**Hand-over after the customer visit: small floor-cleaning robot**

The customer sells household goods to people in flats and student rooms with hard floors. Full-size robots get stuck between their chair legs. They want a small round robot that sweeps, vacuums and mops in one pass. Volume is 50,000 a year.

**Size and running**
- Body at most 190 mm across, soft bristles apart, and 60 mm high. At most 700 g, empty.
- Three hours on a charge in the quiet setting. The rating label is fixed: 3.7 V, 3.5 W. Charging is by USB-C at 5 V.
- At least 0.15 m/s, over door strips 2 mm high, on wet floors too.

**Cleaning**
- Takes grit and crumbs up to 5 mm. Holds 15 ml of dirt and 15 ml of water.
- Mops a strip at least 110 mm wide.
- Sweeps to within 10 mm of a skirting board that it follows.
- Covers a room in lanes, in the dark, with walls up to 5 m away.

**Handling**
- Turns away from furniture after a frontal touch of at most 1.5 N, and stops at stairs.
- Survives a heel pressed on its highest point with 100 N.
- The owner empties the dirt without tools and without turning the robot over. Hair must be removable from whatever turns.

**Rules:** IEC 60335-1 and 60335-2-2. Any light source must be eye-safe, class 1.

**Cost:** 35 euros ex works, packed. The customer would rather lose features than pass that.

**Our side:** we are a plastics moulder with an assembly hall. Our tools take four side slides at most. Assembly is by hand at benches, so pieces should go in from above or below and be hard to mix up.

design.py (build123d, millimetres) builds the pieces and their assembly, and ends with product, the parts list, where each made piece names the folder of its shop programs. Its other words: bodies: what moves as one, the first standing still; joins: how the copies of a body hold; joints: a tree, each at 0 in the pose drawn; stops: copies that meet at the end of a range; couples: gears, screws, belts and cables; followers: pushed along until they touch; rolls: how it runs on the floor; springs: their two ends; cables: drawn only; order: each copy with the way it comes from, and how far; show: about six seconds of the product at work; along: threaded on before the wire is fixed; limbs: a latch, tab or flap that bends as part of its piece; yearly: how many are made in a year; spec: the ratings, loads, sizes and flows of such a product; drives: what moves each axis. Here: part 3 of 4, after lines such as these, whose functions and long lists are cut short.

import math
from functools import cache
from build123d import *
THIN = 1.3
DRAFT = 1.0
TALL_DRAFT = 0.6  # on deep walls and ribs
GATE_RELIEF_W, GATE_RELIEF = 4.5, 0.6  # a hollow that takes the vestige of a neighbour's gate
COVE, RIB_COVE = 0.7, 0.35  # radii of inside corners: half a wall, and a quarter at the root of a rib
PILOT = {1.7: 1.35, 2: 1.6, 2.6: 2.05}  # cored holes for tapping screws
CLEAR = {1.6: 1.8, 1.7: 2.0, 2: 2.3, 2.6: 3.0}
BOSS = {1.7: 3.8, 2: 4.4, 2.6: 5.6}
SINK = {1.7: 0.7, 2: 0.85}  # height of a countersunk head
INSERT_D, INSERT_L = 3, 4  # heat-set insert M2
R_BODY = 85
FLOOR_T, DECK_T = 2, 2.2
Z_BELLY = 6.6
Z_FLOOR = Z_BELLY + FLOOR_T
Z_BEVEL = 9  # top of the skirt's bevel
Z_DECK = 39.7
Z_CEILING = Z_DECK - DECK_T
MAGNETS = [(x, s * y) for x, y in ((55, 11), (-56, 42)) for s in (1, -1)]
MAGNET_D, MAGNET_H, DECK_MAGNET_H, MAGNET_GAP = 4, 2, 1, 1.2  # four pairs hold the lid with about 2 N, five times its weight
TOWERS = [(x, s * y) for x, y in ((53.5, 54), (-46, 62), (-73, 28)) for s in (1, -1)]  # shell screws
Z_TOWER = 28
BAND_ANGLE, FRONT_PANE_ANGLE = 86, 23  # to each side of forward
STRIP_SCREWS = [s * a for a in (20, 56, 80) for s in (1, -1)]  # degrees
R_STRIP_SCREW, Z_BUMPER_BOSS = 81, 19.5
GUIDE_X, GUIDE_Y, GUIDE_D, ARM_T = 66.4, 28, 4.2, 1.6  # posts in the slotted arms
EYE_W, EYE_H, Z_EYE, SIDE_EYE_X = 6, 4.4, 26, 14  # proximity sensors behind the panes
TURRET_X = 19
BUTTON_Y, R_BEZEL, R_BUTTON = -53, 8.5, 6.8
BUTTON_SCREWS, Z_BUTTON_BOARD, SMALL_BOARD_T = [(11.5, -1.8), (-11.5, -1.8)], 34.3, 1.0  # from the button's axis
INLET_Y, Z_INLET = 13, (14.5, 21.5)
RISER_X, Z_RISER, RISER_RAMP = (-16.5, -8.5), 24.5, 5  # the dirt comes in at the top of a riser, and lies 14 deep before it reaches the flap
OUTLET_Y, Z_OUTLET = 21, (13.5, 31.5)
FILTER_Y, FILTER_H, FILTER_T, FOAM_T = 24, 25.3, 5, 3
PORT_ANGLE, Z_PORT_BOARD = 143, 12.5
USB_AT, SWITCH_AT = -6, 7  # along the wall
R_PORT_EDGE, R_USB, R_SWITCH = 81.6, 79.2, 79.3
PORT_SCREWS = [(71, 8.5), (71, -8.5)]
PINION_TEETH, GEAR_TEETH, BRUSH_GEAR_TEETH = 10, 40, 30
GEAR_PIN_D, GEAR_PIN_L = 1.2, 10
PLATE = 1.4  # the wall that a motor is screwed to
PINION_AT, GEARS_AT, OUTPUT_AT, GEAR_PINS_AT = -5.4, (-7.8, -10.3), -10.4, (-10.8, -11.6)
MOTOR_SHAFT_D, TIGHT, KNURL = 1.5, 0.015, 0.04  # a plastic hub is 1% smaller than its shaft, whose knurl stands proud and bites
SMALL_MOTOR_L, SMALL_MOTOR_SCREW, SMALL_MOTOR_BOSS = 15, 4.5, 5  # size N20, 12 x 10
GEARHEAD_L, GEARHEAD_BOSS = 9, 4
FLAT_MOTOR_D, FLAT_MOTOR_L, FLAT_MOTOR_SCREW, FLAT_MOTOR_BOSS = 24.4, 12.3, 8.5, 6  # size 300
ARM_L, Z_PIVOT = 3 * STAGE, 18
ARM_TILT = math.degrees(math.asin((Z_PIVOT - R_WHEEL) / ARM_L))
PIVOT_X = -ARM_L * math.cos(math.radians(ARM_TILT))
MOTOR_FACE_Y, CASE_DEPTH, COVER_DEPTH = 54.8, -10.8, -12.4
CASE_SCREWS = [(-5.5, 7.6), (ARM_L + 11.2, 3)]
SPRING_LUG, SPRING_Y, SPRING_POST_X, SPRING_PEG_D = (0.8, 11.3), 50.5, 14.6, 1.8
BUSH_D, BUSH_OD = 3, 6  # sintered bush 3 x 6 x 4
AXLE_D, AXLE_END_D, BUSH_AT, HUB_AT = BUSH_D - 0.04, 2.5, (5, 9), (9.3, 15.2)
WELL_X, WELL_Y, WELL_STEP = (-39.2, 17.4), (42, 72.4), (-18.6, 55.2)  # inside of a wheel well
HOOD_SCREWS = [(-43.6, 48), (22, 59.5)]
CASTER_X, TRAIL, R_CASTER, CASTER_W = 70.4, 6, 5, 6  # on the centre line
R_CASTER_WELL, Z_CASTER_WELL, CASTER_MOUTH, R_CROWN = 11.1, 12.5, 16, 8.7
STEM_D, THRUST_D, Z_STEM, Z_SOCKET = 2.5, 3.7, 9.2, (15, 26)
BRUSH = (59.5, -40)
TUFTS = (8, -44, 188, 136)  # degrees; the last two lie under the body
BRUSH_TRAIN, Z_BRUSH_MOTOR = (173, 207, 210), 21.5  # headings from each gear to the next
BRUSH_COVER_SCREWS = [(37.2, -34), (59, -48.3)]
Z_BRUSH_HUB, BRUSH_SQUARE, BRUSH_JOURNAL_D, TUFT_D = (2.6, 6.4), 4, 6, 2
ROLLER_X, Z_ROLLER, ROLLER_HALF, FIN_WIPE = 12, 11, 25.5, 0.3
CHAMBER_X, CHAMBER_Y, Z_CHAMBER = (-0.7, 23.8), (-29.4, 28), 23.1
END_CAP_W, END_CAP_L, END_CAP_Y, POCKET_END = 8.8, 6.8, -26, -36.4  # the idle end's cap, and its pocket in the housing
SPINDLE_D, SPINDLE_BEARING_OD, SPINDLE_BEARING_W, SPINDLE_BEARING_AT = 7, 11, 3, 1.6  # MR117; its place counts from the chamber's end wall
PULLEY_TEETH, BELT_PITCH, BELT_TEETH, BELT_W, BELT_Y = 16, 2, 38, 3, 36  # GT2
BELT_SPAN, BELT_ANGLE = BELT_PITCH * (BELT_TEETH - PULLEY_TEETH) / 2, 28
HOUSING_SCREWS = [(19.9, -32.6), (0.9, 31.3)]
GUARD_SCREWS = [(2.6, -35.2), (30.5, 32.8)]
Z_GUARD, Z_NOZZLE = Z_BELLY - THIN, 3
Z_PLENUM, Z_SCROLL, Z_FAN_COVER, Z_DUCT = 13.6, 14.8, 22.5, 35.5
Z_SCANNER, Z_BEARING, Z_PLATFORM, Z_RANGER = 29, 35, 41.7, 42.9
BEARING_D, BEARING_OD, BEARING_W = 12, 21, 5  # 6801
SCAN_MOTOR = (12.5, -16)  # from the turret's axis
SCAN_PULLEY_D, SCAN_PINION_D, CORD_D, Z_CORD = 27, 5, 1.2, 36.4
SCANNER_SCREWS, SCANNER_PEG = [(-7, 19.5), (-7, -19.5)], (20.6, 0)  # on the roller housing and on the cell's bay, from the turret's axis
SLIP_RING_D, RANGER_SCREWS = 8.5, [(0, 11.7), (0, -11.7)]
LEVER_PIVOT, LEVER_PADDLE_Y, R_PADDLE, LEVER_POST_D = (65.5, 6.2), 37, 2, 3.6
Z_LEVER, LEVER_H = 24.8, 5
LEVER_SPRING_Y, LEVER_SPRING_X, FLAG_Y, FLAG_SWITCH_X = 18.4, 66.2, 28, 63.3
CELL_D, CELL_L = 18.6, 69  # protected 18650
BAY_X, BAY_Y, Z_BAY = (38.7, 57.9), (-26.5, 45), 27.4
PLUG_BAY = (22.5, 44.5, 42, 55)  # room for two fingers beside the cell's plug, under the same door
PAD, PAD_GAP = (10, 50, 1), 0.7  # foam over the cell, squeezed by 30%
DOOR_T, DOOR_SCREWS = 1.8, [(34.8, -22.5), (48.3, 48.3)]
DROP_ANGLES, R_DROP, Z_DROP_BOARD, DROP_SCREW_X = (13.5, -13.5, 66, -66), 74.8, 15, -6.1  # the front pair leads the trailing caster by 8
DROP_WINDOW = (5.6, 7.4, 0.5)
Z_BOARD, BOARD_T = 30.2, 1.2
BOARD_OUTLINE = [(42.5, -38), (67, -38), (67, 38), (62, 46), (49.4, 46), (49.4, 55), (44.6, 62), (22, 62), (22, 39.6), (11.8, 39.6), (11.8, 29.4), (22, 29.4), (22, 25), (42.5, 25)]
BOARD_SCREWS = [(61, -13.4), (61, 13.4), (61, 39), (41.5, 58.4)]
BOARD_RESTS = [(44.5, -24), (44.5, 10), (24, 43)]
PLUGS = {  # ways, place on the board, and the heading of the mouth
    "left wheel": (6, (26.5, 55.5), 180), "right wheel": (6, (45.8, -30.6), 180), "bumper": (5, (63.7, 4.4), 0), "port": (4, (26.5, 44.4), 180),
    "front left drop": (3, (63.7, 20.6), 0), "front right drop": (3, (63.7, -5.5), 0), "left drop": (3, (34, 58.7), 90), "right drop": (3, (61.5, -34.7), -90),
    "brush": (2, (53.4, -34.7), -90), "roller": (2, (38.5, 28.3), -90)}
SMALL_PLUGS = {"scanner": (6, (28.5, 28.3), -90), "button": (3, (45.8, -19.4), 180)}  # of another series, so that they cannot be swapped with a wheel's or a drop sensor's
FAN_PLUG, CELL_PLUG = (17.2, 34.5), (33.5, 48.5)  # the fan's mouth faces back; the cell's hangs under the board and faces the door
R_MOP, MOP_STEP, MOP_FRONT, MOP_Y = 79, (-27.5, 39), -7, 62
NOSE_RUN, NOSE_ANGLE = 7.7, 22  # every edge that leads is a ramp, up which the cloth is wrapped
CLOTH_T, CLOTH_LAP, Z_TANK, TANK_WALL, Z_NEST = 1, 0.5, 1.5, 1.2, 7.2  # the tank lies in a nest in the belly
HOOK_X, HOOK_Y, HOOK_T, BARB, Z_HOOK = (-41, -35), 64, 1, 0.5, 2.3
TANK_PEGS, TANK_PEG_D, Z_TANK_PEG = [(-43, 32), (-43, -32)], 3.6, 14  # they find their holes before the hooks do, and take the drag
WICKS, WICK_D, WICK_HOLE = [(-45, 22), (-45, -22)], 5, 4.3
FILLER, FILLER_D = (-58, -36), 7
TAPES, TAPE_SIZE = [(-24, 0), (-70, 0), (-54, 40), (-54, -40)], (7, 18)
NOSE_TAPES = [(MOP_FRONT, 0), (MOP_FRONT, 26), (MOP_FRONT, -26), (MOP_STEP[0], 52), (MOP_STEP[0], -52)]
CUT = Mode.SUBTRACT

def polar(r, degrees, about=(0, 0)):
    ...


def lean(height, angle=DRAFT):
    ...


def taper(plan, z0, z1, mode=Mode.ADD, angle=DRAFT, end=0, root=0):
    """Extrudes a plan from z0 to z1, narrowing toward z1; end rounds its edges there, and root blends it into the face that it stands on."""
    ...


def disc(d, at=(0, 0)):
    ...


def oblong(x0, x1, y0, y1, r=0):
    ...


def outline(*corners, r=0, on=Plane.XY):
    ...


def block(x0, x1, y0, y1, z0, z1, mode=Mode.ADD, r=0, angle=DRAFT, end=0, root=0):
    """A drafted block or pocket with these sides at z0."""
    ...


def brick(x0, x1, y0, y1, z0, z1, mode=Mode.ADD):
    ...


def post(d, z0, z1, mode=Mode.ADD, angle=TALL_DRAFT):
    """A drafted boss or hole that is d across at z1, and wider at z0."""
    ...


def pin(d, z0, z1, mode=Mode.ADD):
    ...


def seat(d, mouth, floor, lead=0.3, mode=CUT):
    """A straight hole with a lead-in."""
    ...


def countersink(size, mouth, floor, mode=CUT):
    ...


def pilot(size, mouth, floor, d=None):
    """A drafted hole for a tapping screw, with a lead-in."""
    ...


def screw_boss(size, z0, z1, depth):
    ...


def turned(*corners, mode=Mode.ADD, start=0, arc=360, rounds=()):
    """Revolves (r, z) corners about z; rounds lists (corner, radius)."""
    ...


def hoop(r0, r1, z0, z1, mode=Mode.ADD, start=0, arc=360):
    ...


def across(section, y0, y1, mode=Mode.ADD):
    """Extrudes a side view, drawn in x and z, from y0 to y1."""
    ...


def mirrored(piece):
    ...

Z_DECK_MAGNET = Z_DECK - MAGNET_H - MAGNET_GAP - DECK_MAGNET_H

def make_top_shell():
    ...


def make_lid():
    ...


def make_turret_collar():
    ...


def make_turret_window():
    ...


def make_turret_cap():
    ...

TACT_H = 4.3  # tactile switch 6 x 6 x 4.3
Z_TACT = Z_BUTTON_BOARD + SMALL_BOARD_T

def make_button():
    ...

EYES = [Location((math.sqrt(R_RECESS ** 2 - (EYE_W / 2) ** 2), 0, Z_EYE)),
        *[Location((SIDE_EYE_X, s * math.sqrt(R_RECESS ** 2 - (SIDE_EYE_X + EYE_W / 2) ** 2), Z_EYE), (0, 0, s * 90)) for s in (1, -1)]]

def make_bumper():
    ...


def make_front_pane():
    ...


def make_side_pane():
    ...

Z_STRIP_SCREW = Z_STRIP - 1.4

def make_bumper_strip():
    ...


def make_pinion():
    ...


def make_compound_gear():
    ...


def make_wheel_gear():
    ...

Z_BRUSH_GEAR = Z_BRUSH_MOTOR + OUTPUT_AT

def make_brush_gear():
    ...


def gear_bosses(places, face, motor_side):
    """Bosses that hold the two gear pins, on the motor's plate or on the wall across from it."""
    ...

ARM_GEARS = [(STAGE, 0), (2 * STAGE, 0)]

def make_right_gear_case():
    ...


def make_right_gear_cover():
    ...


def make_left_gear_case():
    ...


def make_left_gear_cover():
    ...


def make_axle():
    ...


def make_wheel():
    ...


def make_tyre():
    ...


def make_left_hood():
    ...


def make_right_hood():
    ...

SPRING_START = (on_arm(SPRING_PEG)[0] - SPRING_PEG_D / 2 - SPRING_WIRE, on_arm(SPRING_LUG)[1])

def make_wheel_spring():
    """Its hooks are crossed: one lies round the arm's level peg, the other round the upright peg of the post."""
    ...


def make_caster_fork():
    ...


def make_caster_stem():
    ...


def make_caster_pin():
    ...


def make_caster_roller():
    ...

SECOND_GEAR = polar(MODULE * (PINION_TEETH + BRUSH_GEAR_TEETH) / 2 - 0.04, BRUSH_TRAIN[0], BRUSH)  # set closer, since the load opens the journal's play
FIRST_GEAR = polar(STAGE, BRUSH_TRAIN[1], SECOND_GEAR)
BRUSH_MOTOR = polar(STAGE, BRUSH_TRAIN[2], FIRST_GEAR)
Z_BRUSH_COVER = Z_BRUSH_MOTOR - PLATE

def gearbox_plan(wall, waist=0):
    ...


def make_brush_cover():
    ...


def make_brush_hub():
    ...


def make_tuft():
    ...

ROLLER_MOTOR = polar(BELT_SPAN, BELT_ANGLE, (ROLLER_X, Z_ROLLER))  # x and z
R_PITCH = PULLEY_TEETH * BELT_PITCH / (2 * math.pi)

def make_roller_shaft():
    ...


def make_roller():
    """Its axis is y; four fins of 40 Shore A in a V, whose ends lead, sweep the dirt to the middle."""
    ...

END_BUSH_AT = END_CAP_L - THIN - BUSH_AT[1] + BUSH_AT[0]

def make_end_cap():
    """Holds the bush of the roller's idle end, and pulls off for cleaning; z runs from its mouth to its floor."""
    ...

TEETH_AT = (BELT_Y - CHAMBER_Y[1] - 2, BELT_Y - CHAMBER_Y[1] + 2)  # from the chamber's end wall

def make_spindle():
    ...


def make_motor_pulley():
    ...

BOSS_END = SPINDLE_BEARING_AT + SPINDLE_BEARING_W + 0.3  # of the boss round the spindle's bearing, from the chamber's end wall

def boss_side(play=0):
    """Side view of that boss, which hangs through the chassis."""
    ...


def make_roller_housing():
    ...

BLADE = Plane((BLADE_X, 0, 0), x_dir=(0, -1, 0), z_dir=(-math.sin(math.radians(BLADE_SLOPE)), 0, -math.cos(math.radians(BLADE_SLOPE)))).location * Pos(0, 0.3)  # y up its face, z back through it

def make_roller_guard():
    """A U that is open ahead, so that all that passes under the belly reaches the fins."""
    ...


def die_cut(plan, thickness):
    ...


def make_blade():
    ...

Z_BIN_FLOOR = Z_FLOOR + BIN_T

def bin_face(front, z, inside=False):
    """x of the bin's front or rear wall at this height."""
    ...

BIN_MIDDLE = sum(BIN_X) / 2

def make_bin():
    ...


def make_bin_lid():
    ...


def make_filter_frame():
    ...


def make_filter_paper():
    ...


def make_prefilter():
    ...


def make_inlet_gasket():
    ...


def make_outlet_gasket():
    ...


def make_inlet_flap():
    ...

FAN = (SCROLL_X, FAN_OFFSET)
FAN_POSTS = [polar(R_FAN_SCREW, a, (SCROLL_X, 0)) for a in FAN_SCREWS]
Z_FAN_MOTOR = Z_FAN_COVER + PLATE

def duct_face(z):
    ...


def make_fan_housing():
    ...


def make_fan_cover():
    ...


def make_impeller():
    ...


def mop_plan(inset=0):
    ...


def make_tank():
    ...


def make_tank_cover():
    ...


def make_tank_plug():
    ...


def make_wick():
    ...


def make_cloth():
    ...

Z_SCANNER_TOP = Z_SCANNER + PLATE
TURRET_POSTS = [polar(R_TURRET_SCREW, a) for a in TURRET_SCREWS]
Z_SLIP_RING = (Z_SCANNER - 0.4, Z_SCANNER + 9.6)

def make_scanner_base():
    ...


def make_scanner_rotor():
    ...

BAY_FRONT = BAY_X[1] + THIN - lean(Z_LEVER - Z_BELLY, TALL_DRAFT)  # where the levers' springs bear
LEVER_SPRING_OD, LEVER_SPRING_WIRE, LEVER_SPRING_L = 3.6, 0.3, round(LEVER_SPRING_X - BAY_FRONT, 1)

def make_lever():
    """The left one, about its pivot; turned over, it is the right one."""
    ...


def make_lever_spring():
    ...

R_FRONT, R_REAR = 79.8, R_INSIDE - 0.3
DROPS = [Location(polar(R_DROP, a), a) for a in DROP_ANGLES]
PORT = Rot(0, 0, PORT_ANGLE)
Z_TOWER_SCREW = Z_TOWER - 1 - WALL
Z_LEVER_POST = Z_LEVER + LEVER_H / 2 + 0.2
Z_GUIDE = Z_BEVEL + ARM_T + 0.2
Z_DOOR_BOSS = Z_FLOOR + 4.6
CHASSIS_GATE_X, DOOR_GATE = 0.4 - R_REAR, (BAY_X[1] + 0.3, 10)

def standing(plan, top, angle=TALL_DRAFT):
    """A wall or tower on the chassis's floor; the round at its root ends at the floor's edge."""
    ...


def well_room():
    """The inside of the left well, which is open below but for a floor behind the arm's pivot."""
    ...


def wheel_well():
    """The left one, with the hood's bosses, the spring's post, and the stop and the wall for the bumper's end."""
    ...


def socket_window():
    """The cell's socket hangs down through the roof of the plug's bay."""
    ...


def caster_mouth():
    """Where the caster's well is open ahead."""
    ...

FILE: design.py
def nose():
    """Battery bay, caster well, and the posts of the bumper's arms and levers."""
    (x0, x1), (y0, y1) = BAY_X, BAY_Y
    with BuildPart() as front:
        wall = THIN - lean(FLOOR_T, TALL_DRAFT)
        for xa, xb, ya, yb in ((x0, x1, y0, y1), PLUG_BAY):
            standing(oblong(xa - wall, xb + wall, ya - wall, yb + wall, 1 + wall), Z_BAY + THIN)
        with Locations((TURRET_X + SCANNER_PEG[0], SCANNER_PEG[1])):
            post(3.6, Z_BAY + THIN, Z_SCANNER)
            post(2, Z_SCANNER, Z_SCANNER_TOP + 0.4, angle=2)
        with Locations(*BOARD_RESTS):
            post(2, Z_BAY + THIN, Z_BOARD)
        with Locations(*BOARD_SCREWS):
            post(4.8, Z_FLOOR, Z_BOARD)
            pilot(2, Z_BOARD, Z_BOARD - 5.6)
        with BuildPart():  # the caster's well, which is open ahead
            with Locations((CASTER_X, 0)):
                post(2 * (R_CASTER_WELL + 1.2), Z_FLOOR, Z_CASTER_WELL + PLATE)
            post(2 * R_FRONT - 1.2, Z_FLOOR, Z_PIVOT, Mode.INTERSECT)
        with Locations((CASTER_X, 0)):
            post(2 * STEM_D + 3.2, Z_CASTER_WELL + PLATE, Z_SOCKET[0] + PLATE)
            post(STEM_D + 2.8, Z_SOCKET[0] + PLATE, Z_SOCKET[1])
        for s in (1, -1):
            with Locations((LEVER_PIVOT[0], s * LEVER_PIVOT[1])):
                post(4.6, Z_CASTER_WELL + PLATE, Z_LEVER - LEVER_H / 2)
                post(LEVER_POST_D - 0.05, Z_LEVER - LEVER_H / 2, Z_LEVER_POST)
                pilot(1.7, Z_LEVER_POST, Z_LEVER_POST - 4.6)
            with Locations((0, s * LEVER_SPRING_Y)):  # seat for the lever's spring
                block(x1 + 0.6, x1 + 3.3, -3.3, 3.3, Z_FLOOR, Z_LEVER + 1.8, angle=TALL_DRAFT)
                block(BAY_FRONT - 0.02, x1 + 4, -2, 2, Z_LEVER + 1.8, Z_LEVER - LEVER_SPRING_OD / 2 - 0.1, CUT, angle=TALL_DRAFT)
            with Locations((GUIDE_X, s * GUIDE_Y)):
                post(7, Z_FLOOR, Z_BEVEL)
                post(GUIDE_D, Z_BEVEL, Z_GUIDE)
        with Locations(*DOOR_SCREWS):
            post(8.4, Z_FLOOR, Z_FLOOR + 1.1)
            post(BOSS[2], Z_FLOOR, Z_DOOR_BOSS)
        (xa, ya), (xb, yb) = DOOR_SCREWS  # ribs tie their bosses to the bay
        block(xa + 1.3, x0 - 0.5, ya - 1, ya + 1, Z_FLOOR, Z_DOOR_BOSS, angle=TALL_DRAFT)
        block(PLUG_BAY[1] + 0.5, xb + 0.5, y1 + 0.5, yb + 0.5, Z_FLOOR, Z_DOOR_BOSS, angle=TALL_DRAFT)
        block(ROLLER_MOTOR[0] - 1, x0 - 0.5, CHAMBER_Y[1] + TEETH_AT[1] + 1.2, PLUG_BAY[2] - 0.5, Z_FLOOR, ROLLER_MOTOR[1] + 2, angle=TALL_DRAFT)  # keeps the motor's pulley on its shaft
        add(socket_window(), mode=CUT)
    return front.part


def gearbox():
    with BuildPart() as box:
        standing(gearbox_plan(1.3, 1), Z_BRUSH_COVER)
        for at in BRUSH_COVER_SCREWS:
            taper(disc(BOSS[2] + 0.4, at), Z_FLOOR, Z_BRUSH_COVER, angle=TALL_DRAFT)
        taper(gearbox_plan(0, 1), Z_BRUSH_COVER, Z_FLOOR, CUT, TALL_DRAFT, end=COVE)
        with Locations(*BRUSH_COVER_SCREWS):
            pilot(2, Z_BRUSH_COVER, Z_BRUSH_COVER - 7.4)
        with Locations(BRUSH):
            post(BRUSH_JOURNAL_D + 3, Z_FLOOR, Z_BRUSH_GEAR - 0.1)
        gear_bosses([FIRST_GEAR, SECOND_GEAR], Z_BRUSH_MOTOR, False)
    return box.part


def drop_pocket():
    with BuildPart() as pocket:
        block(-4.2, 4.2, -5.1, 5.1, Z_FLOOR, Z_DROP_BOARD, r=1.5)
        block(DROP_SCREW_X - 1.95, -3.5, -1.95, 1.95, Z_FLOOR, Z_DROP_BOARD, r=1.7)
        block(-3, 3, -3.9, 3.9, Z_DROP_BOARD, Z_FLOOR, CUT, r=0.4)
        with Locations((DROP_SCREW_X, 0)):
            pilot(1.7, Z_DROP_BOARD, Z_DROP_BOARD - 5)
    return pocket.part


def belt_pan():
    y = CHAMBER_Y[1]
    with BuildPart() as pan:
        block(ROLLER_X - 8.4, ROLLER_X + 13.4, y + 3.8, y + TEETH_AT[1] + 1.6, Z_BELLY, Z_NOZZLE, r=1.5)
        across(outline((ROLLER_X + 6, Z_NOZZLE), (ROLLER_X + 14, Z_NOZZLE), (ROLLER_X + 14, Z_BELLY - 0.1)), y, y + 15, CUT)
    return pan.part


@cache
def belt_room():
    y = CHAMBER_Y[1]
    with BuildPart() as room:
        block(ROLLER_X - 7.1, ROLLER_X + 10, y + BOSS_END + 0.1, y + TEETH_AT[1] + 0.3, Z_FLOOR, Z_NOZZLE + 1.2, r=0.4)
        across(outline((ROLLER_X + 5.7, Z_NOZZLE + 1.2), (ROLLER_X + 13.7, Z_NOZZLE + 1.2), (ROLLER_X + 13.7, Z_BELLY + 1.1)), y, y + 15, CUT)
        across(boss_side(0.15), y - 1, y + BOSS_END + 0.6)
    return room.part


@cache
def door_plan(play):
    (x0, x1), (y0, y1) = BAY_X, BAY_Y
    with BuildSketch() as plan:
        add(oblong(x0 - 0.5 - play, x1 + 0.3 + play, y0 - 0.5 - play, y1 + 0.5 + play, 1.3 + play))
        add(oblong(PLUG_BAY[0] - 0.5 - play, PLUG_BAY[1] + 0.5 + play, PLUG_BAY[2] - 0.5 - play, PLUG_BAY[3] + 0.5 + play, 1.4 + play))
        (xa, ya), (xb, yb) = DOOR_SCREWS
        add(oblong(xa - 2.8 - play, x0 + 3, ya - 2.8 - play, ya + 2.8 + play, 2.6 + play))
        add(oblong(PLUG_BAY[1] - 3, xb + 2.8 + play, y1 - 3, yb + 2.8 + play, 2.6 + play))
    return plan.sketch


def make_chassis():
    well = wheel_well()
    with BuildPart() as chassis:
        turned((0, Z_BELLY), (R_FRONT - 1, Z_BELLY), (R_FRONT, Z_FLOOR), (0, Z_FLOOR))
        with BuildPart():  # the rear half is wider, with a rim inside the shell's wall
            turned((R_FRONT - 2, Z_BELLY), (R_REAR - 1, Z_BELLY), (R_REAR, Z_FLOOR), (R_REAR - 0.05, Z_FLOOR + 2), (R_REAR - 1.1, Z_FLOOR + 2), (R_REAR - 1.15, Z_FLOOR), (R_FRONT - 2, Z_FLOOR), start=90, arc=180)
            brick(-9.5, 1, -R_BODY, R_BODY, 0, Z_PIVOT, CUT)
            for s in (1, -1):
                block(-10, 7.2, s * 77, s * 81.45, Z_FLOOR, Z_BELLY, angle=20)
        for at in TOWERS:
            standing(disc(8.4, at), Z_TOWER)
        add([well, mirrored(well), nose(), gearbox(), belt_pan(), *[at * drop_pocket() for at in DROPS]])
        with Locations(*[PORT * Pos(at) for at in PORT_SCREWS]):
            screw_boss(1.7, Z_FLOOR, Z_PORT_BOARD, 4.6)
        with Locations(PORT * Pos(R_USB, USB_AT)):  # takes a push on the charging plug
            post(2.4, Z_FLOOR, Z_PORT_BOARD)
        with Locations(*GUARD_SCREWS):
            post(2 * INSERT_D, Z_FLOOR, Z_BELLY + INSERT_L + 0.6)
        with Locations(*FAN_POSTS):
            screw_boss(2, Z_FLOOR, Z_PLENUM - 0.1, 5.3)  # short, so that the screws draw the housing's foot onto the floor
        brick(-R_BODY, CHASSIS_GATE_X, -R_BODY, R_BODY, Z_BELLY, Z_PIVOT, CUT)  # a flat keeps its own gate off the shell's wall
        with Locations((BIN_MIDDLE, 0)):  # reliefs for the gates of bin, battery door and tank cover
            post(GATE_RELIEF_W, Z_FLOOR, Z_FLOOR - GATE_RELIEF, CUT, 45)
        for at, top in ((DOOR_GATE, Z_BELLY + THIN), ((-R_MOP, 0), Z_NEST)):
            with Locations(at):
                block(-0.2 - GATE_RELIEF, 0.2 + GATE_RELIEF, -GATE_RELIEF_W / 2 - 0.4, GATE_RELIEF_W / 2 + 0.4, Z_BELLY, top, CUT, r=0.4)
        add(chassis_openings(), mode=CUT)
    return chassis.part


def chassis_openings():
    """All that is cored from below, or runs right through."""
    (x0, x1), (y0, y1) = CHAMBER_X, CHAMBER_Y
    with BuildPart() as steel:
        block(x0, x1, y0, y1, Z_FLOOR, Z_BELLY - 3)
        block(ROLLER_X - END_CAP_W / 2 - 0.25, ROLLER_X + END_CAP_W / 2 + 0.25, POCKET_END - 0.1, y0 + 1, Z_FLOOR, Z_BELLY)
        add(belt_room())
        add([well_room(), mirrored(well_room())])
        block(*BAY_X, *BAY_Y, Z_BELLY, Z_BAY, r=1, angle=TALL_DRAFT, end=COVE)
        block(*PLUG_BAY, Z_BELLY, Z_BAY, r=1, angle=TALL_DRAFT, end=COVE)
        with Locations(PAD_AT):
            block(-PAD[0] / 2 - 0.3, PAD[0] / 2 + 0.3, -PAD[1] / 2 - 0.3, PAD[1] / 2 + 0.3, Z_BAY, Z_PAD, r=1)
        extrude(Pos(0, 0, Z_BELLY) * door_plan(0.15), amount=DOOR_T, dir=(0, 0, 1))
        with Locations(*DOOR_SCREWS):
            pin(PILOT[2], Z_BELLY, Z_DOOR_BOSS)
        taper(disc(2 * R_CASTER_WELL + 0.1, (CASTER_X, 0)), Z_BELLY, Z_CASTER_WELL, angle=TALL_DRAFT, end=COVE)
        add(caster_mouth())
        with Locations((CASTER_X, 0)):
            post(2 * STEM_D + 0.6, Z_CASTER_WELL, Z_SOCKET[0])
            seat(STEM_D + 0.15, Z_SOCKET[1], Z_SOCKET[0], mode=Mode.ADD)
        with Locations(*TOWERS):
            post(5.3, Z_BELLY, Z_TOWER_SCREW)
            pin(CLEAR[2.6], Z_BELLY, Z_TOWER)
            turned((0, Z_TOWER - 1), (BOSS[2.6] / 2 + 0.1, Z_TOWER - 1), (BOSS[2.6] / 2 + 0.3, Z_TOWER), (0, Z_TOWER))  # centres the shell's boss
        with Locations(*[(LEVER_PIVOT[0], s * LEVER_PIVOT[1]) for s in (1, -1)]):
            post(2, Z_CASTER_WELL, Z_LEVER - 4.5)
        with Locations((0, SPRING_Y), (0, -SPRING_Y)):
            block(SPRING_POST_X + 1.4, WELL_X[1] + 0.1, -1.6, 1.6, Z_BELLY, Z_PIVOT - 1.5, angle=TALL_DRAFT)
        with Locations(*BRUSH_COVER_SCREWS):
            post(2, Z_BELLY, Z_BRUSH_COVER - 8.6)
        with Locations(*BOARD_SCREWS):
            post(2.1, Z_BELLY, Z_BOARD - 7.5)
        with Locations((GUIDE_X, GUIDE_Y), (GUIDE_X, -GUIDE_Y)):
            pin(PILOT[1.7], Z_BELLY, Z_GUIDE)
        with Locations(BRUSH):
            post(BRUSH_JOURNAL_D + 0.15, Z_BRUSH_GEAR, Z_BELLY)
        with Locations(*DROPS):
            block(-2.1, 2.1, -3, 3, Z_BELLY, Z_FLOOR, r=0.5)
        with Locations(*HOUSING_SCREWS):
            countersink(2, Z_BELLY, Z_FLOOR, Mode.ADD)
        with Locations(*GUARD_SCREWS):
            pin(INSERT_D, Z_BELLY, Z_BELLY + INSERT_L + 0.6)
        for s in (1, -1):
            brick(HOOK_X[0] - 0.25, HOOK_X[1] + 0.25, s * (HOOK_Y - 0.9), s * (HOOK_Y + HOOK_T + 0.05), Z_BELLY, Z_FLOOR)
        taper(mop_plan(-0.3), Z_BELLY, Z_NEST, angle=5)
        with Locations(FILLER):
            post(FILLER_D + 4.5, Z_NEST, Z_FLOOR)
        with Locations(*TANK_PEGS):
            seat(TANK_PEG_D + 0.35, Z_NEST, Z_FLOOR, 0.6, Mode.ADD)
    return steel.part


def make_battery_door():
    (x0, x1), (y0, y1), top = BAY_X, BAY_Y, Z_BELLY + DOOR_T
    with BuildPart() as door:
        extrude(Pos(0, 0, Z_BELLY) * door_plan(0), amount=DOOR_T, dir=(0, 0, 1))
        with Locations(*DOOR_SCREWS):
            countersink(2, Z_BELLY, top)
        with BuildPart():  # cradles for the cell
            with Locations((0, y0 + 10), (0, y1 - 12)):
                block(x0 + 0.3, x1 - 0.3, -0.55, 0.55, top, top + 3)
            with Locations(Location(CELL_AT, (-90, 0, 0))):
                pin(CELL_D, 0, CELL_L, CUT)
        block(x0 + 8, x1 - 4, CELL_AT[1] + CELL_L + 0.1, CELL_AT[1] + CELL_L + 1.4, top, top + 5)  # end stop
    return door.part


CELL_AT = (sum(BAY_X) / 2, BAY_Y[0] + 0.5, Z_BELLY + DOOR_T + 0.05 + CELL_D / 2)
PAD_AT, Z_PAD = (CELL_AT[0], CELL_AT[1] + CELL_L / 2), CELL_AT[2] + CELL_D / 2 + PAD_GAP


def make_cell_pad():
    return die_cut(oblong(-PAD[0] / 2, PAD[0] / 2, -PAD[1] / 2, PAD[1] / 2, 1), PAD[2])


# ---------------------------------------------------------------- bare circuit boards

BUTTON_BOARD_OUTLINE = [(-14.5, -5.5), (18, -5.5), (18, 5.5), (-14.5, 5.5)]
DROP_BOARD_OUTLINE = [(-8.6, -2.2), (-4.2, -5.6), (4, -5.6), (4, 5.6), (-4.2, 5.6), (-8.6, 2.2)]
PORT_BOARD_OUTLINE = [(58, -3), (67.5, -12.5), (R_PORT_EDGE, -12.5), (R_PORT_EDGE, 13), (58, 13)]
PORT_LEAD_X, BUTTON_LEAD_X, DROP_LEAD_X = 70, 15.7, 2.2  # where the harnesses are soldered
SWITCH_PINS = [(-4.1, 1.5), (-2, 0.9), (0, 0.9), (2, 0.9), (4.1, 1.5)]  # place along the master switch, and hole
XH, XH_PINS = (5.75, 9.9, 7), [(0.5, y) for y in (-2.5, 0, 2.5)]  # JST top-entry socket of three ways: deep, wide and high

def circuit_board(corners, holes, thickness):
    with BuildSketch() as plan:
        add(outline(*corners, r=1))
        for at, d in holes:
            with Locations(at):
                Circle(d / 2, mode=CUT)
    return die_cut(plan.sketch, thickness)


def make_main_board():
    return circuit_board(BOARD_OUTLINE, [(at, 2.2) for at in BOARD_SCREWS] + [((CELL_PLUG[0] + x, CELL_PLUG[1] + y), 0.95) for x, y in XH_PINS], BOARD_T)


def make_port_board():
    return circuit_board(PORT_BOARD_OUTLINE, [(at, 2) for at in PORT_SCREWS] + [((R_SWITCH, SWITCH_AT + y), d) for y, d in SWITCH_PINS], SMALL_BOARD_T)


def make_button_board():
    return circuit_board(BUTTON_BOARD_OUTLINE, [(at, 2) for at in BUTTON_SCREWS], SMALL_BOARD_T)


def make_drop_board():
    return circuit_board(DROP_BOARD_OUTLINE, [((DROP_SCREW_X, 0), 2)], SMALL_BOARD_T)


def make_drop_window():
    x, y, thickness = DROP_WINDOW
    return die_cut(oblong(-x / 2, x / 2, -y / 2, y / 2, 0.5), thickness)


# ---------------------------------------------------------------- bought parts

HEADS = {1.6: (3.2, 1.3), 1.7: (3.2, 1.4), 2: (3.8, 1.65), 2.6: (4.9, 2.15)}  # pan heads with a cross recess


def cross_recess(d, top, deep):
    with Locations(Rot(0, 0, 0), Rot(0, 0, 90)):
        across(outline((-d / 2, top), (-d / 5, top - deep), (d / 5, top - deep), (d / 2, top)), -d / 10, d / 10, CUT)


def screw(d, length, tip, point, flange=0, head=None):
    wide, high = head or HEADS[d]
    r = wide / 2
    with BuildPart() as body:
        turned((0, -length), (tip / 2, -length), (d / 2, point - length), (d / 2, 0), (r, 0), (r, high * 0.5), (r * 0.68, high), (0, high))
        if flange:
            pin(flange, 0, 0.5)
        cross_recess(d, high, 0.65 * high)
    return body.part


@cache
def make_tapping_screw(d, length):
    return screw(d, length, 0.2 * d, 0.8 * d)


@cache
def make_washer_screw(d, length):
    return screw(d, length, 0.7 * d, 0.3 * d, flange=6)


@cache
def make_countersunk_screw(d, length):
    with BuildPart() as body:
        turned((0, -length), (0.1 * d, -length), (d / 2, 0.8 * d - length), (d / 2, -SINK[d]), (d / 2 + SINK[d], 0), (0, 0))
        cross_recess(d, 0, 0.8)
    return body.part


@cache
def make_motor_screw():
    return screw(1.6, 3, 1.2, 0.2)


def make_guard_screw():
    return screw(2, 5, 1.5, 0.25, head=(4, 1.6))


def make_insert():
    with BuildPart() as insert:
        hoop(1, INSERT_D / 2, -INSERT_L, 0)
    return insert.part


@cache
def make_gear_pin():
    with BuildPart() as dowel:
        pin(GEAR_PIN_D, 0, GEAR_PIN_L)
        chamfer(dowel.edges().filter_by(GeomType.CIRCLE), GEAR_PIN_D / 10)
    return dowel.part


@cache
def make_magnet(height):
    with BuildPart() as magnet:
        pin(MAGNET_D, 0, height)
    return magnet.part


def make_bush():
    with BuildPart() as bush:
        hoop(BUSH_D / 2, BUSH_OD / 2, 0, BUSH_AT[1] - BUSH_AT[0])
        chamfer(bush.edges().filter_by(GeomType.CIRCLE), 0.2)
    return bush.part


def make_bearing_inner():
    with BuildPart() as ring:
        hoop(BEARING_D / 2, 7.45, 0, BEARING_W)
    return ring.part


def make_bearing_outer():
    with BuildPart() as ring:
        hoop(7.65, BEARING_OD / 2, 0, BEARING_W)
        for z in (0, BEARING_W - 0.3):  # the shields lie below the faces
            hoop(7, 9.4, z, z + 0.3, CUT)
    return ring.part


def make_spindle_bearing_inner():
    with BuildPart() as ring:
        hoop(SPINDLE_D / 2, 4.1, 0, SPINDLE_BEARING_W)
    return ring.part


def make_spindle_bearing_outer():
    with BuildPart() as ring:
        hoop(4.2, SPINDLE_BEARING_OD / 2, 0, SPINDLE_BEARING_W)
        for z in (0, SPINDLE_BEARING_W - 0.2):  # the seals lie below the faces
            hoop(4, 4.85, z, z + 0.2, CUT)
    return ring.part


def motor_nose(boss, screw_at, shaft=MOTOR_SHAFT_D):
    """The front bearing and the two M1.6 threads of a motor whose face is z = 0."""
    pin(boss, 0, 1)
    pin(shaft + 0.06, 1, -3, CUT)
    with Locations((0, screw_at), (0, -screw_at)):
        pin(1.6, 0, -2.4, CUT)


def small_can(z0):
    """Size N20: 12 across, 10 over the flats, with its end cap and tabs."""
    with BuildSketch() as section:
        Circle(6)
        Rectangle(10, 13, mode=Mode.INTERSECT)
    extrude(Pos(0, 0, z0) * section.sketch, amount=SMALL_MOTOR_L, dir=(0, 0, -1))
    end = z0 - SMALL_MOTOR_L
    pin(5, end, end - 1)
    with Locations((0, 4), (0, -4)):
        brick(-0.9, 0.9, -0.2, 0.2, end, end - 1.6)


ENCODER_AT = -SMALL_MOTOR_L - 1.2


def make_wheel_motor():
    with BuildPart() as motor:
        small_can(0)
        extrude(Pos(0, 0, ENCODER_AT) * oblong(-5, 5, -6.5, 6.5, 1.5), amount=1, dir=(0, 0, -1))  # encoder board
        with Locations((-2.4, 5), (2.4, 5)):  # Hall sensors
            brick(-1.4, 1.4, -0.6, 0.6, ENCODER_AT - 1, ENCODER_AT - 3)
        motor_nose(SMALL_MOTOR_BOSS, SMALL_MOTOR_SCREW)
        pin(MOTOR_SHAFT_D + 0.06, 0, ENCODER_AT - 1, CUT)
    return motor.part


def knurled_end(end):
    with PolarLocations(MOTOR_SHAFT_D / 2, 10):
        brick(-0.1, KNURL, -0.07, 0.07, end - 3, end - 0.3)


def make_wheel_motor_shaft():
    with BuildPart() as shaft:
        pin(MOTOR_SHAFT_D, ENCODER_AT - 1.5, -PINION_AT)
        knurled_end(-PINION_AT)
        pin(8, ENCODER_AT - 1.5, ENCODER_AT - 3.3)  # magnet ring
    return shaft.part


def make_scanner_motor():
    with BuildPart() as motor:
        small_can(0)
        motor_nose(SMALL_MOTOR_BOSS, SMALL_MOTOR_SCREW)
    return motor.part


@cache
def make_flat_motor():
    with BuildPart() as motor:
        pin(FLAT_MOTOR_D, 0, -FLAT_MOTOR_L)
        fillet(motor.faces().sort_by(Axis.Z)[-1].edges(), 0.6)
        pin(6, -FLAT_MOTOR_L, -FLAT_MOTOR_L - 0.6)
        with Locations((9, 3), (9, -3)):
            brick(-0.9, 0.9, -0.2, 0.2, -FLAT_MOTOR_L, -FLAT_MOTOR_L - 1.4)
        motor_nose(FLAT_MOTOR_BOSS, FLAT_MOTOR_SCREW)
    return motor.part


def make_motor_shaft(length):
    with BuildPart() as shaft:
        pin(MOTOR_SHAFT_D, -2.9, length)
        knurled_end(length)
    return shaft.part


def make_gear_motor():
    with BuildPart() as motor:
        brick(-5, 5, -6, 6, 0, -GEARHEAD_L)
        small_can(-GEARHEAD_L)
        motor_nose(GEARHEAD_BOSS, SMALL_MOTOR_SCREW, 3)
    return motor.part


def make_gear_motor_shaft():
    with BuildPart() as shaft:
        pin(3, -2.9, 10)
        brick(-2, 2, 1, 2, 1.2, 10, CUT)
    return shaft.part


def make_timing_belt():
    """GT2; the pulleys lie at the origin and on +x."""
    arc, land = math.pi * R_PITCH, R_PITCH - 0.25
    tooth = [(-0.66, 0), (-0.48, 0.47), (-0.22, 0.7), (0.22, 0.7), (0.48, 0.47), (0.66, 0)]

    def point(s, r):
        half, s = divmod(s % (BELT_TEETH * BELT_PITCH), BELT_SPAN + arc)
        x, y = (s, r) if s < BELT_SPAN else polar(r, 90 - math.degrees((s - BELT_SPAN) / R_PITCH), (BELT_SPAN, 0))
        return (BELT_SPAN - x, -y) if half else (x, y)

    with BuildSketch() as plan:
        with Locations((BELT_SPAN / 2, 0)):
            SlotCenterToCenter(BELT_SPAN, 2 * (R_PITCH + 0.38))
        Polygon(*[point(k * BELT_PITCH + u, land - deep) for k in range(BELT_TEETH) for u, deep in tooth][::-1], align=None, mode=CUT)
    return die_cut(plan.sketch, BELT_W)


def make_round_belt():
    """The large pulley lies at the origin and the small one on +x."""
    big, small, span = SCAN_PULLEY_D / 2, SCAN_PINION_D / 2, math.hypot(*SCAN_MOTOR)
    leave = math.degrees(math.acos((big - small) / span))
    with BuildLine() as path:
        Line(polar(small, leave, (span, 0)), polar(big, leave))
        ThreePointArc(polar(big, leave), (-big, 0), polar(big, -leave))
        Line(polar(big, -leave), polar(small, -leave, (span, 0)))
        ThreePointArc(polar(small, -leave, (span, 0)), (span + small, 0), polar(small, leave, (span, 0)))
    with BuildPart() as belt:
        with BuildSketch(Plane(path.wire() @ 0, z_dir=path.wire() % 0)):
            Circle(CORD_D / 2)
        sweep(path=path.wire())
    return belt.part


def make_cell():
    with BuildPart() as cell:
        pin(CELL_D, 0, CELL_L)
        fillet(cell.edges().filter_by(GeomType.CIRCLE), 0.8)
    return cell.part


def make_tact_switch():
    """6 x 6 x 4.3, surface mount."""
    with BuildPart() as body:
        brick(-3, 3, -3, 3, 0, 3.5)
        with Locations((0, 2.25), (0, -2.25)):
            brick(-4.5, 4.5, -0.35, 0.35, 0, 0.3)
        pin(3.7, 2.2, 3.5, CUT)
    return body.part


def make_tact_plunger():
    with BuildPart() as plunger:
        pin(3.5, 2.7, TACT_H)
    return plunger.part


SWITCH_TRAVEL = 2


def make_slide_switch():
    """8.6 x 4.4, right angle; the lever points to +x."""
    with BuildPart() as body:
        brick(-2.25, 2.25, -4.3, 4.3, 0, 4.4)
        brick(1.25, 2.25, -2.1, 2.1, 1.35, 3.05, CUT)
        for y, hole in SWITCH_PINS:
            brick(0.15 - hole / 2, hole / 2 - 0.15, y - 0.15, y + 0.15, 0, -2.6)
    return body.part


def make_slide_lever():
    with BuildPart() as lever:
        brick(1.3, 5.25, -SWITCH_TRAVEL / 2 - 1, 1 - SWITCH_TRAVEL / 2, 1.45, 2.95)
    return lever.part


def make_charger():
    """Case SO-8, with a pad under it that takes its heat into the board."""
    with BuildPart() as chip:
        brick(-1.95, 1.95, -2.45, 2.45, 0, 1.6)
        with Locations((0, -1.9), (0, -0.63), (0, 0.63), (0, 1.9)):
            brick(-3, 3, -0.2, 0.2, 0, 0.2)
    return chip.part


def make_usb_socket():
    """USB Type-C receptacle; its mouth faces +x."""
    with BuildPart() as shell:
        with BuildSketch(Plane.YZ.offset(-3.4)):
            with Locations((0, 1.6)):
                SlotOverall(8.94, 3.2)
        extrude(amount=6.8)
        with BuildSketch(Plane.YZ.offset(3.4)):
            with Locations((0, 1.6)):
                SlotOverall(8.34, 2.56)
                Rectangle(6.69, 0.7, mode=CUT)
        extrude(amount=-5.6, mode=CUT)
    return shell.part


SH, GH, PH = (1, 2, -1.7, 2.6, 2.9), (1.25, 3.25, -1.6, 2.45, 4.25), (2, 3.9, -1.6, 4.4, 5.5)  # JST: pitch, ends, back, mouth and height of a side-entry socket


@cache
def make_socket(series, ways):
    pitch, ends, back, mouth, high = series
    half = (pitch * ways + ends) / 2
    with BuildPart() as socket:
        brick(back, mouth, -half, half, 0, high)
        brick(back + 0.8, mouth, 0.9 - half, half - 0.9, 0.6, high - 0.7, CUT)
        brick(back + 1.6, mouth, -0.7, 0.7, high - 0.7, high, CUT)  # keyway
    return socket.part


@cache
def make_plug(series, ways):
    pitch, ends, back, mouth, high = series
    half = (pitch * ways + ends) / 2
    with BuildPart() as plug:
        brick(back + 0.8, mouth + 1.85, 0.89 - half, half - 0.89, 0.6, high - 0.7)
        brick(back + 1.7, mouth + 1.85, -0.6, 0.6, high - 0.7, high)
    return plug.part


def make_cell_socket():
    """It hangs under the board, whose underside is z = 0."""
    deep, wide, high = XH
    with BuildPart() as socket:
        brick(-deep / 2, deep / 2, -wide / 2, wide / 2, 0, -high)
        brick(0.8 - deep / 2, deep / 2 - 0.8, 0.8 - wide / 2, wide / 2 - 0.8, -2, -high, CUT)
        brick(0, deep / 2, -0.7, 0.7, -3, -high, CUT)  # keyway
        with Locations(*XH_PINS):
            brick(-0.32, 0.32, -0.32, 0.32, 0, 3.4)
    return socket.part


XH_MATED = 9.8


def make_cell_plug():
    deep, wide = XH[:2]
    with BuildPart() as plug:
        brick(0.8 - deep / 2, deep / 2 - 0.8, 0.79 - wide / 2, wide / 2 - 0.79, -2, -XH_MATED)
        brick(0, deep / 2, -0.6, 0.6, -3.2, -XH_MATED)
        brick(-deep / 2, deep / 2, -wide / 2, wide / 2, 1 - XH_MATED, -XH_MATED)  # flange for the fingers
    return plug.part


def optical_fork(wide, thick, high, slot, floor):
    with BuildPart() as fork:
        brick(-thick / 2, thick / 2, -wide / 2, wide / 2, 0, high)
        brick(-thick, thick, -slot / 2, slot / 2, floor, high, CUT)
    return fork.part


def make_bumper_switch():
    return optical_fork(8.4, 4, 5.4, 3, 2.2)


def make_index_switch():
    return optical_fork(5.6, 3, 4, 2, 1.3)


def make_drop_sensor():
    with BuildPart() as sensor:
        brick(-2.45, 2.45, -3.2, 3.2, 0, 5)
        with Locations((0, 1.4), (0, -1.4)):  # emitter and receiver
            pin(2.2, 5, 5.6)
    return sensor.part


def make_proximity_sensor():
    with BuildPart() as sensor:
        brick(-5, 0, -EYE_W / 2, EYE_W / 2, -EYE_H / 2, EYE_H / 2)
        with Locations(*[Location((0, y, 0), (0, -90, 0)) for y in (-1.5, 1.5)]):
            pin(2, 0, 0.5, CUT)
    return sensor.part


def make_slip_ring():
    with BuildPart() as stator:
        pin(SLIP_RING_D, *Z_SLIP_RING)
        pin(4.06, Z_SLIP_RING[1] - 3, Z_SLIP_RING[1], CUT)
    return stator.part


def make_slip_ring_rotor():
    with BuildPart() as rotor:
        pin(4, Z_SLIP_RING[1] - 2.9, Z_PLATFORM)
    return rotor.part


def make_ranger():
    top = Z_RANGER + SMALL_BOARD_T
    with BuildPart() as module:
        with BuildSketch(Plane.XY.offset(Z_RANGER)):
            Circle(14.6)
            Rectangle(22, 30, mode=Mode.INTERSECT)
            with Locations(*RANGER_SCREWS):
                Circle(CLEAR[1.7] / 2, mode=CUT)
        extrude(amount=SMALL_BOARD_T)
        brick(-6, 8, -7.5, 7.5, top, top + 4.7)
        with Locations(*[Location((8, y, top + 2.4), (0, 90, 0)) for y in (-4.5, 4.5)]):  # laser and receiving lens
            pin(4.2, 0, 4)
            pin(3, 3.4, 4, CUT)
    return module.part


def make_tape():
    return die_cut(oblong(-TAPE_SIZE[0] / 2, TAPE_SIZE[0] / 2, -TAPE_SIZE[1] / 2, TAPE_SIZE[1] / 2, 1), Z_TANK - CLOTH_T)


# ---------------------------------------------------------------- where the pieces lie

OVER = Rot(0, 180, 0)  # turned over, about y
SIDES = {"left": 1, "right": -1}
TILT = math.radians(ARM_TILT)
ARMS = [Plane((PIVOT_X, s * MOTOR_FACE_Y, Z_PIVOT), x_dir=(math.cos(TILT), 0, -math.sin(TILT)), z_dir=(0, s, 0)).location for s in SIDES.values()]
TURRET = Pos(TURRET_X, 0)
SCAN_DRIVE = TURRET * Pos(SCAN_MOTOR)
ROLLER_AXIS = Location((ROLLER_X, CHAMBER_Y[1], Z_ROLLER), (-90, 0, 0))
ROLLER_DRIVE = Location((ROLLER_MOTOR[0], CHAMBER_Y[1], ROLLER_MOTOR[1]), (-90, 0, 0))
FAN_DRIVE = Pos(*FAN, Z_FAN_MOTOR) * OVER
BRUSH_DRIVE = Pos(*BRUSH_MOTOR, Z_BRUSH_MOTOR) * Rot(0, 0, BRUSH_TRAIN[2]) * OVER
MASTER_SWITCH = PORT * Pos(R_SWITCH, SWITCH_AT, Z_PORT_BOARD + SMALL_BOARD_T)
Z_PLUGS = Z_BOARD + BOARD_T
CELL_SOCKET = Pos(*CELL_PLUG, Z_BOARD)
FAN_SOCKET = Pos(*FAN_PLUG, Z_PLUGS) * Rot(0, 0, 180)
SOCKET_AT = {name: Pos(*at, Z_PLUGS) * Rot(0, 0, heading) for name, (ways, at, heading) in (PLUGS | SMALL_PLUGS).items()}
END_CAP = Location((ROLLER_X, END_CAP_Y, Z_ROLLER), (90, 0, 0))
TAPE_PLACES = [*[Pos(*at, CLOTH_T) for at in TAPES], *[Pos(nose - NOSE_RUN, y, Z_TANK) * Rot(0, -NOSE_ANGLE, 0) * Pos(TAPE_SIZE[0] / 2 + 0.4, 0, CLOTH_T - Z_TANK) for nose, y in NOSE_TAPES]]


def meshed(angle, toward, own, other):
    """How a gear stands that lies in this direction from one at this angle, and meshes with it."""
    return toward + 180 + 180 / other - (angle - toward) * own / other


def train(frame, places, headings, output_teeth):
    """The places of second gear, first gear and pinion, worked back from the output."""
    second = meshed(0, headings[0], output_teeth, PINION_TEETH)
    first = meshed(second, headings[1], GEAR_TEETH, PINION_TEETH)
    motor = meshed(first, headings[2], GEAR_TEETH, PINION_TEETH)
    return [frame * Pos(*at, z) * Rot(0, 0, a) for at, z, a in zip(places, (GEARS_AT[1], GEARS_AT[0], PINION_AT), (second, first, motor))]


TRAINS = [*[train(arm, (ARM_GEARS[1], ARM_GEARS[0], (0, 0)), (180, 180, 180), GEAR_TEETH) for arm in ARMS],
          train(Pos(0, 0, Z_BRUSH_MOTOR), (SECOND_GEAR, FIRST_GEAR, BRUSH_MOTOR), BRUSH_TRAIN, BRUSH_GEAR_TEETH)]
GEAR_PINS = [frame * Pos(*at, z) for frame, places in ((ARMS[0], ARM_GEARS), (ARMS[1], ARM_GEARS), (Pos(0, 0, Z_BRUSH_MOTOR), (FIRST_GEAR, SECOND_GEAR))) for at, z in zip(places, GEAR_PINS_AT)]
MOTOR_PLATES = [(ARMS[0] * OVER, SMALL_MOTOR_SCREW, PLATE), (ARMS[1] * OVER, SMALL_MOTOR_SCREW, PLATE), (BRUSH_DRIVE, FLAT_MOTOR_SCREW, PLATE), (ROLLER_DRIVE, SMALL_MOTOR_SCREW, PLATE),
                (FAN_DRIVE, FLAT_MOTOR_SCREW, PLATE), (SCAN_DRIVE * Pos(0, 0, Z_SCANNER), SMALL_MOTOR_SCREW, PLATE)]


def on_wall(x, z, way, slope):
    """A frame on a drafted wall of the air way: x across, y up the wall, z off it toward way; the wall leans toward slope."""
    tilt = math.radians(DRAFT)
    return Plane((x, 0, z), x_dir=(0, way, 0), z_dir=(way * math.cos(tilt), 0, -way * slope * math.sin(tilt))).location


FILTER = on_wall(bin_face(False, Z_BIN_FLOOR, True), Z_BIN_FLOOR, 1, -1)
FLAP = Pos(RISER_X[1] + 0.2, 0, Z_RISER) * Rot(0, 0, -90)
INLET = on_wall(CHAMBER_X[0] - PLATE + lean(sum(Z_INLET) / 2 - Z_FLOOR), sum(Z_INLET) / 2, -1, 1)
OUTLET = on_wall(duct_face(sum(Z_OUTLET) / 2), sum(Z_OUTLET) / 2, 1, -1)


def sockets(ways):
    return [SOCKET_AT[name] for name, (count, at, heading) in PLUGS.items() if count == ways]


if __name__ == "__main__":
    side_pane, pinion, compound_gear, wheel_gear, axle, wheel, tyre, bush = (
        make_side_pane(), make_pinion(), make_compound_gear(), make_wheel_gear(), make_axle(), make_wheel(), make_tyre(), make_bush())
    wheel_motor, wheel_motor_shaft, wheel_spring, tuft, lever, lever_spring, wick, tape = (
        make_wheel_motor(), make_wheel_motor_shaft(), make_wheel_spring(), make_tuft(), make_lever(), make_lever_spring(), make_wick(), make_tape())
    drop_board, drop_sensor, drop_window, proximity_sensor, bumper_switch = make_drop_board(), make_drop_sensor(), make_drop_window(), make_proximity_sensor(), make_bumper_switch()
    insert, guard_screw = make_insert(), make_guard_screw()
    assembly = Compound(children=[
        Pos(0, 0, 0) * make_chassis(),  # Chassis-1
        Pos(0, 0, 0) * make_top_shell(),  # Top shell-1
        *[Pos(*at, Z_TOWER_SCREW) * OVER * make_tapping_screw(2.6, 8) for at in TOWERS],  # Shell screw
        Pos(0, 0, 0) * make_lid(),  # Lid-1
        *[Pos(*at, Z_DECK - MAGNET_H) * make_magnet(MAGNET_H) for at in MAGNETS],  # Lid magnet
        *[Pos(*at, Z_DECK_MAGNET) * make_magnet(DECK_MAGNET_H) for at in MAGNETS],  # Deck magnet
        TURRET * make_turret_collar(),  # Turret collar-1
        TURRET * make_turret_window(),  # Turret window-1
        TURRET * make_turret_cap(),  # Turret cap-1
        *[TURRET * Pos(*at, Z_CEILING) * OVER * make_washer_screw(1.7, 3.5) for at in TURRET_POSTS],  # Turret screw
        Pos(0, BUTTON_Y) * make_button(),  # Button-1
        Pos(0, BUTTON_Y, Z_BUTTON_BOARD) * make_button_board(),  # Button board-1
        Pos(0, BUTTON_Y, Z_TACT) * make_tact_switch(),  # Start switch-1
        Pos(0, BUTTON_Y, Z_TACT) * make_tact_plunger(),  # Start switch plunger-1
        *[Pos(x, BUTTON_Y + y, Z_TACT) * make_tapping_screw(1.7, 5) for x, y in BUTTON_SCREWS],  # Button screw

        Pos(0, 0, 0) * make_bumper(),  # Bumper-1
        Pos(0, 0, 0) * make_bumper_strip(),  # Bumper strip-1
        Pos(0, 0, 0) * make_front_pane(),  # Front pane-1
        *[Rot(0, 0, s * (FRONT_PANE_ANGLE + BAND_ANGLE) / 2) * side_pane for s in (1, -1)],  # Side pane
        *[at * proximity_sensor for at in EYES],  # Proximity sensor
        *[Pos(*polar(R_STRIP_SCREW, a), Z_STRIP_SCREW) * OVER * make_tapping_screw(1.7, 6) for a in STRIP_SCREWS],  # Strip screw
        *[Pos(GUIDE_X, s * GUIDE_Y, Z_GUIDE) * make_washer_screw(1.7, 3.5) for s in (1, -1)],  # Guide screw
        *[Pos(LEVER_PIVOT[0], s * LEVER_PIVOT[1], Z_LEVER) * Rot(90 - 90 * s, 0, 0) * lever for s in (1, -1)],  # Bumper lever
        *[Pos(LEVER_PIVOT[0], s * LEVER_PIVOT[1], Z_LEVER_POST) * make_washer_screw(1.7, 3.5) for s in (1, -1)],  # Lever screw
        *[Pos(LEVER_SPRING_X, s * LEVER_SPRING_Y, Z_LEVER) * Rot(0, -90, 0) * lever_spring for s in (1, -1)],  # Lever spring

        ARMS[0] * make_left_gear_case(),  # Left gear case-1
        ARMS[1] * make_right_gear_case(),  # Right gear case-1
        ARMS[0] * make_left_gear_cover(),  # Left gear cover-1
        ARMS[1] * make_right_gear_cover(),  # Right gear cover-1
        *[arm * Pos(x, -s * y, COVER_DEPTH) * OVER * make_countersunk_screw(1.7, 6) for arm, s in zip(ARMS, (1, -1)) for x, y in CASE_SCREWS],  # Case screw
        *[arm * OVER * wheel_motor for arm in ARMS],  # Wheel motor
        *[arm * OVER * wheel_motor_shaft for arm in ARMS],  # Wheel motor shaft
        *[face * Pos(0, s * apart, plate) * make_motor_screw() for face, apart, plate in MOTOR_PLATES for s in (1, -1)],  # Motor screw
        *[gears[2] * pinion for gears in TRAINS],  # Pinion
        *[at * compound_gear for gears in TRAINS for at in (gears[1], gears[0])],  # Compound gear
        *[at * make_gear_pin() for at in GEAR_PINS],  # Gear pin
        *[arm * Pos(ARM_L, 0, OUTPUT_AT) * wheel_gear for arm in ARMS],  # Wheel gear
        *[arm * Pos(ARM_L, 0, BUSH_AT[0]) * bush for arm in ARMS],  # Axle bush
        *[arm * Pos(ARM_L, 0) * axle for arm in ARMS],  # Axle
        *[arm * Pos(ARM_L, 0) * wheel for arm in ARMS],  # Wheel
        *[arm * Pos(ARM_L, 0) * tyre for arm in ARMS],  # Tyre
        *[Pos(SPRING_START[0], s * SPRING_Y, SPRING_START[1]) * Rot(0, 90, 0) * wheel_spring for s in (1, -1)],  # Wheel spring
        Pos(0, 0, 0) * make_left_hood(),  # Left hood-1
        Pos(0, 0, 0) * make_right_hood(),  # Right hood-1
        *[Pos(x, s * y, Z_PIVOT + PLATE) * make_tapping_screw(2, 8) for s in (1, -1) for x, y in HOOD_SCREWS],  # Hood screw

        Pos(CASTER_X, 0) * make_caster_fork(),  # Caster fork-1
        Pos(CASTER_X + TRAIL, 0, R_CASTER) * Rot(90, 0, 0) * make_caster_roller(),  # Caster roller-1
        Pos(CASTER_X + TRAIL, 0, R_CASTER) * Rot(-90, 0, 0) * make_caster_pin(),  # Caster pin-1
        Pos(CASTER_X, 0) * make_caster_stem(),  # Caster stem-1

        Pos(0, 0, 0) * make_brush_cover(),  # Brush cover-1
        *[Pos(*at, Z_BRUSH_MOTOR) * make_tapping_screw(2, 8) for at in BRUSH_COVER_SCREWS],  # Brush cover screw
        BRUSH_DRIVE * make_flat_motor(),  # Brush motor-1
        BRUSH_DRIVE * make_motor_shaft(-PINION_AT),  # Brush motor shaft-1
        Pos(BRUSH) * make_brush_gear(),  # Brush gear-1
        Pos(BRUSH) * make_brush_hub(),  # Brush hub-1
        *[Pos(BRUSH) * Rot(0, 0, a) * tuft for a in TUFTS],  # Bristle tuft
        Pos(*BRUSH, Z_BRUSH_HUB[0]) * OVER * make_countersunk_screw(2, 6),  # Brush screw-1

        Pos(0, 0, 0) * make_roller_housing(),  # Roller housing-1
        *[Pos(*at, Z_BELLY) * OVER * make_countersunk_screw(2, 6) for at in HOUSING_SCREWS],  # Housing screw
        ROLLER_DRIVE * make_gear_motor(),  # Roller motor-1
        ROLLER_DRIVE * make_gear_motor_shaft(),  # Roller motor shaft-1
        ROLLER_DRIVE * make_motor_pulley(),  # Motor pulley-1
        ROLLER_AXIS * make_spindle(),  # Spindle-1
        ROLLER_AXIS * Pos(0, 0, SPINDLE_BEARING_AT) * make_spindle_bearing_inner(),  # Spindle bearing inner ring-1
        ROLLER_AXIS * Pos(0, 0, SPINDLE_BEARING_AT) * make_spindle_bearing_outer(),  # Spindle bearing outer ring-1
        ROLLER_AXIS * Pos(0, 0, BELT_Y - CHAMBER_Y[1] - BELT_W / 2) * Rot(0, 0, -BELT_ANGLE) * make_timing_belt(),  # Roller belt-1
        Pos(ROLLER_X, 0, Z_ROLLER) * Rot(-90, 0, 0) * make_roller_shaft(),  # Roller shaft-1
        Pos(ROLLER_X, 0, Z_ROLLER) * make_roller(),  # Roller-1
        END_CAP * make_end_cap(),  # Roller end cap-1
        END_CAP * Pos(0, 0, END_BUSH_AT) * bush,  # Roller bush-1
        Pos(0, 0, 0) * make_roller_guard(),  # Roller guard-1
        BLADE * make_blade(),  # Rubber blade-1
        *[Pos(*at, Z_BELLY) * OVER * insert for at in GUARD_SCREWS],  # Guard insert
        *[Pos(*at, Z_GUARD) * OVER * guard_screw for at in GUARD_SCREWS],  # Guard screw

        INLET * make_inlet_gasket(),  # Inlet gasket-1
        Pos(0, 0, 0) * make_bin(),  # Bin-1
        Pos(0, 0, 0) * make_bin_lid(),  # Bin lid-1
        FLAP * make_inlet_flap(),  # Inlet flap-1
        FILTER * make_filter_frame(),  # Filter frame-1
        FILTER * make_filter_paper(),  # Filter paper-1
        FILTER * Pos(0, 0, FILTER_T) * make_prefilter(),  # Foam filter-1
        OUTLET * make_outlet_gasket(),  # Outlet gasket-1
        Pos(0, 0, 0) * make_fan_housing(),  # Fan housing-1
        Pos(0, 0, 0) * make_fan_cover(),  # Fan cover-1
        *[Pos(*at, Z_FAN_MOTOR) * make_tapping_screw(2, 15) for at in FAN_POSTS],  # Fan screw
        FAN_DRIVE * make_flat_motor(),  # Fan motor-1
        FAN_DRIVE * make_motor_shaft(8),  # Fan motor shaft-1
        Pos(FAN) * make_impeller(),  # Impeller-1

        Pos(0, 0, 0) * make_tank(),  # Tank-1
        Pos(0, 0, 0) * make_tank_cover(),  # Tank cover-1
        Pos(FILLER) * make_tank_plug(),  # Tank plug-1
        *[Pos(*at, CLOTH_T) * wick for at in WICKS],  # Wick
        *[at * tape for at in TAPE_PLACES],  # Mop fastener
        Pos(0, 0, 0) * make_cloth(),  # Mop cloth-1

        TURRET * make_scanner_base(),  # Scanner base-1
        *[TURRET * Pos(*at, Z_SCANNER_TOP) * make_tapping_screw(1.7, 5) for at in SCANNER_SCREWS],  # Scanner screw
        TURRET * Pos(0, 0, Z_BEARING) * make_bearing_inner(),  # Bearing inner ring-1
        TURRET * Pos(0, 0, Z_BEARING) * make_bearing_outer(),  # Bearing outer ring-1
        TURRET * make_scanner_rotor(),  # Scanner rotor-1
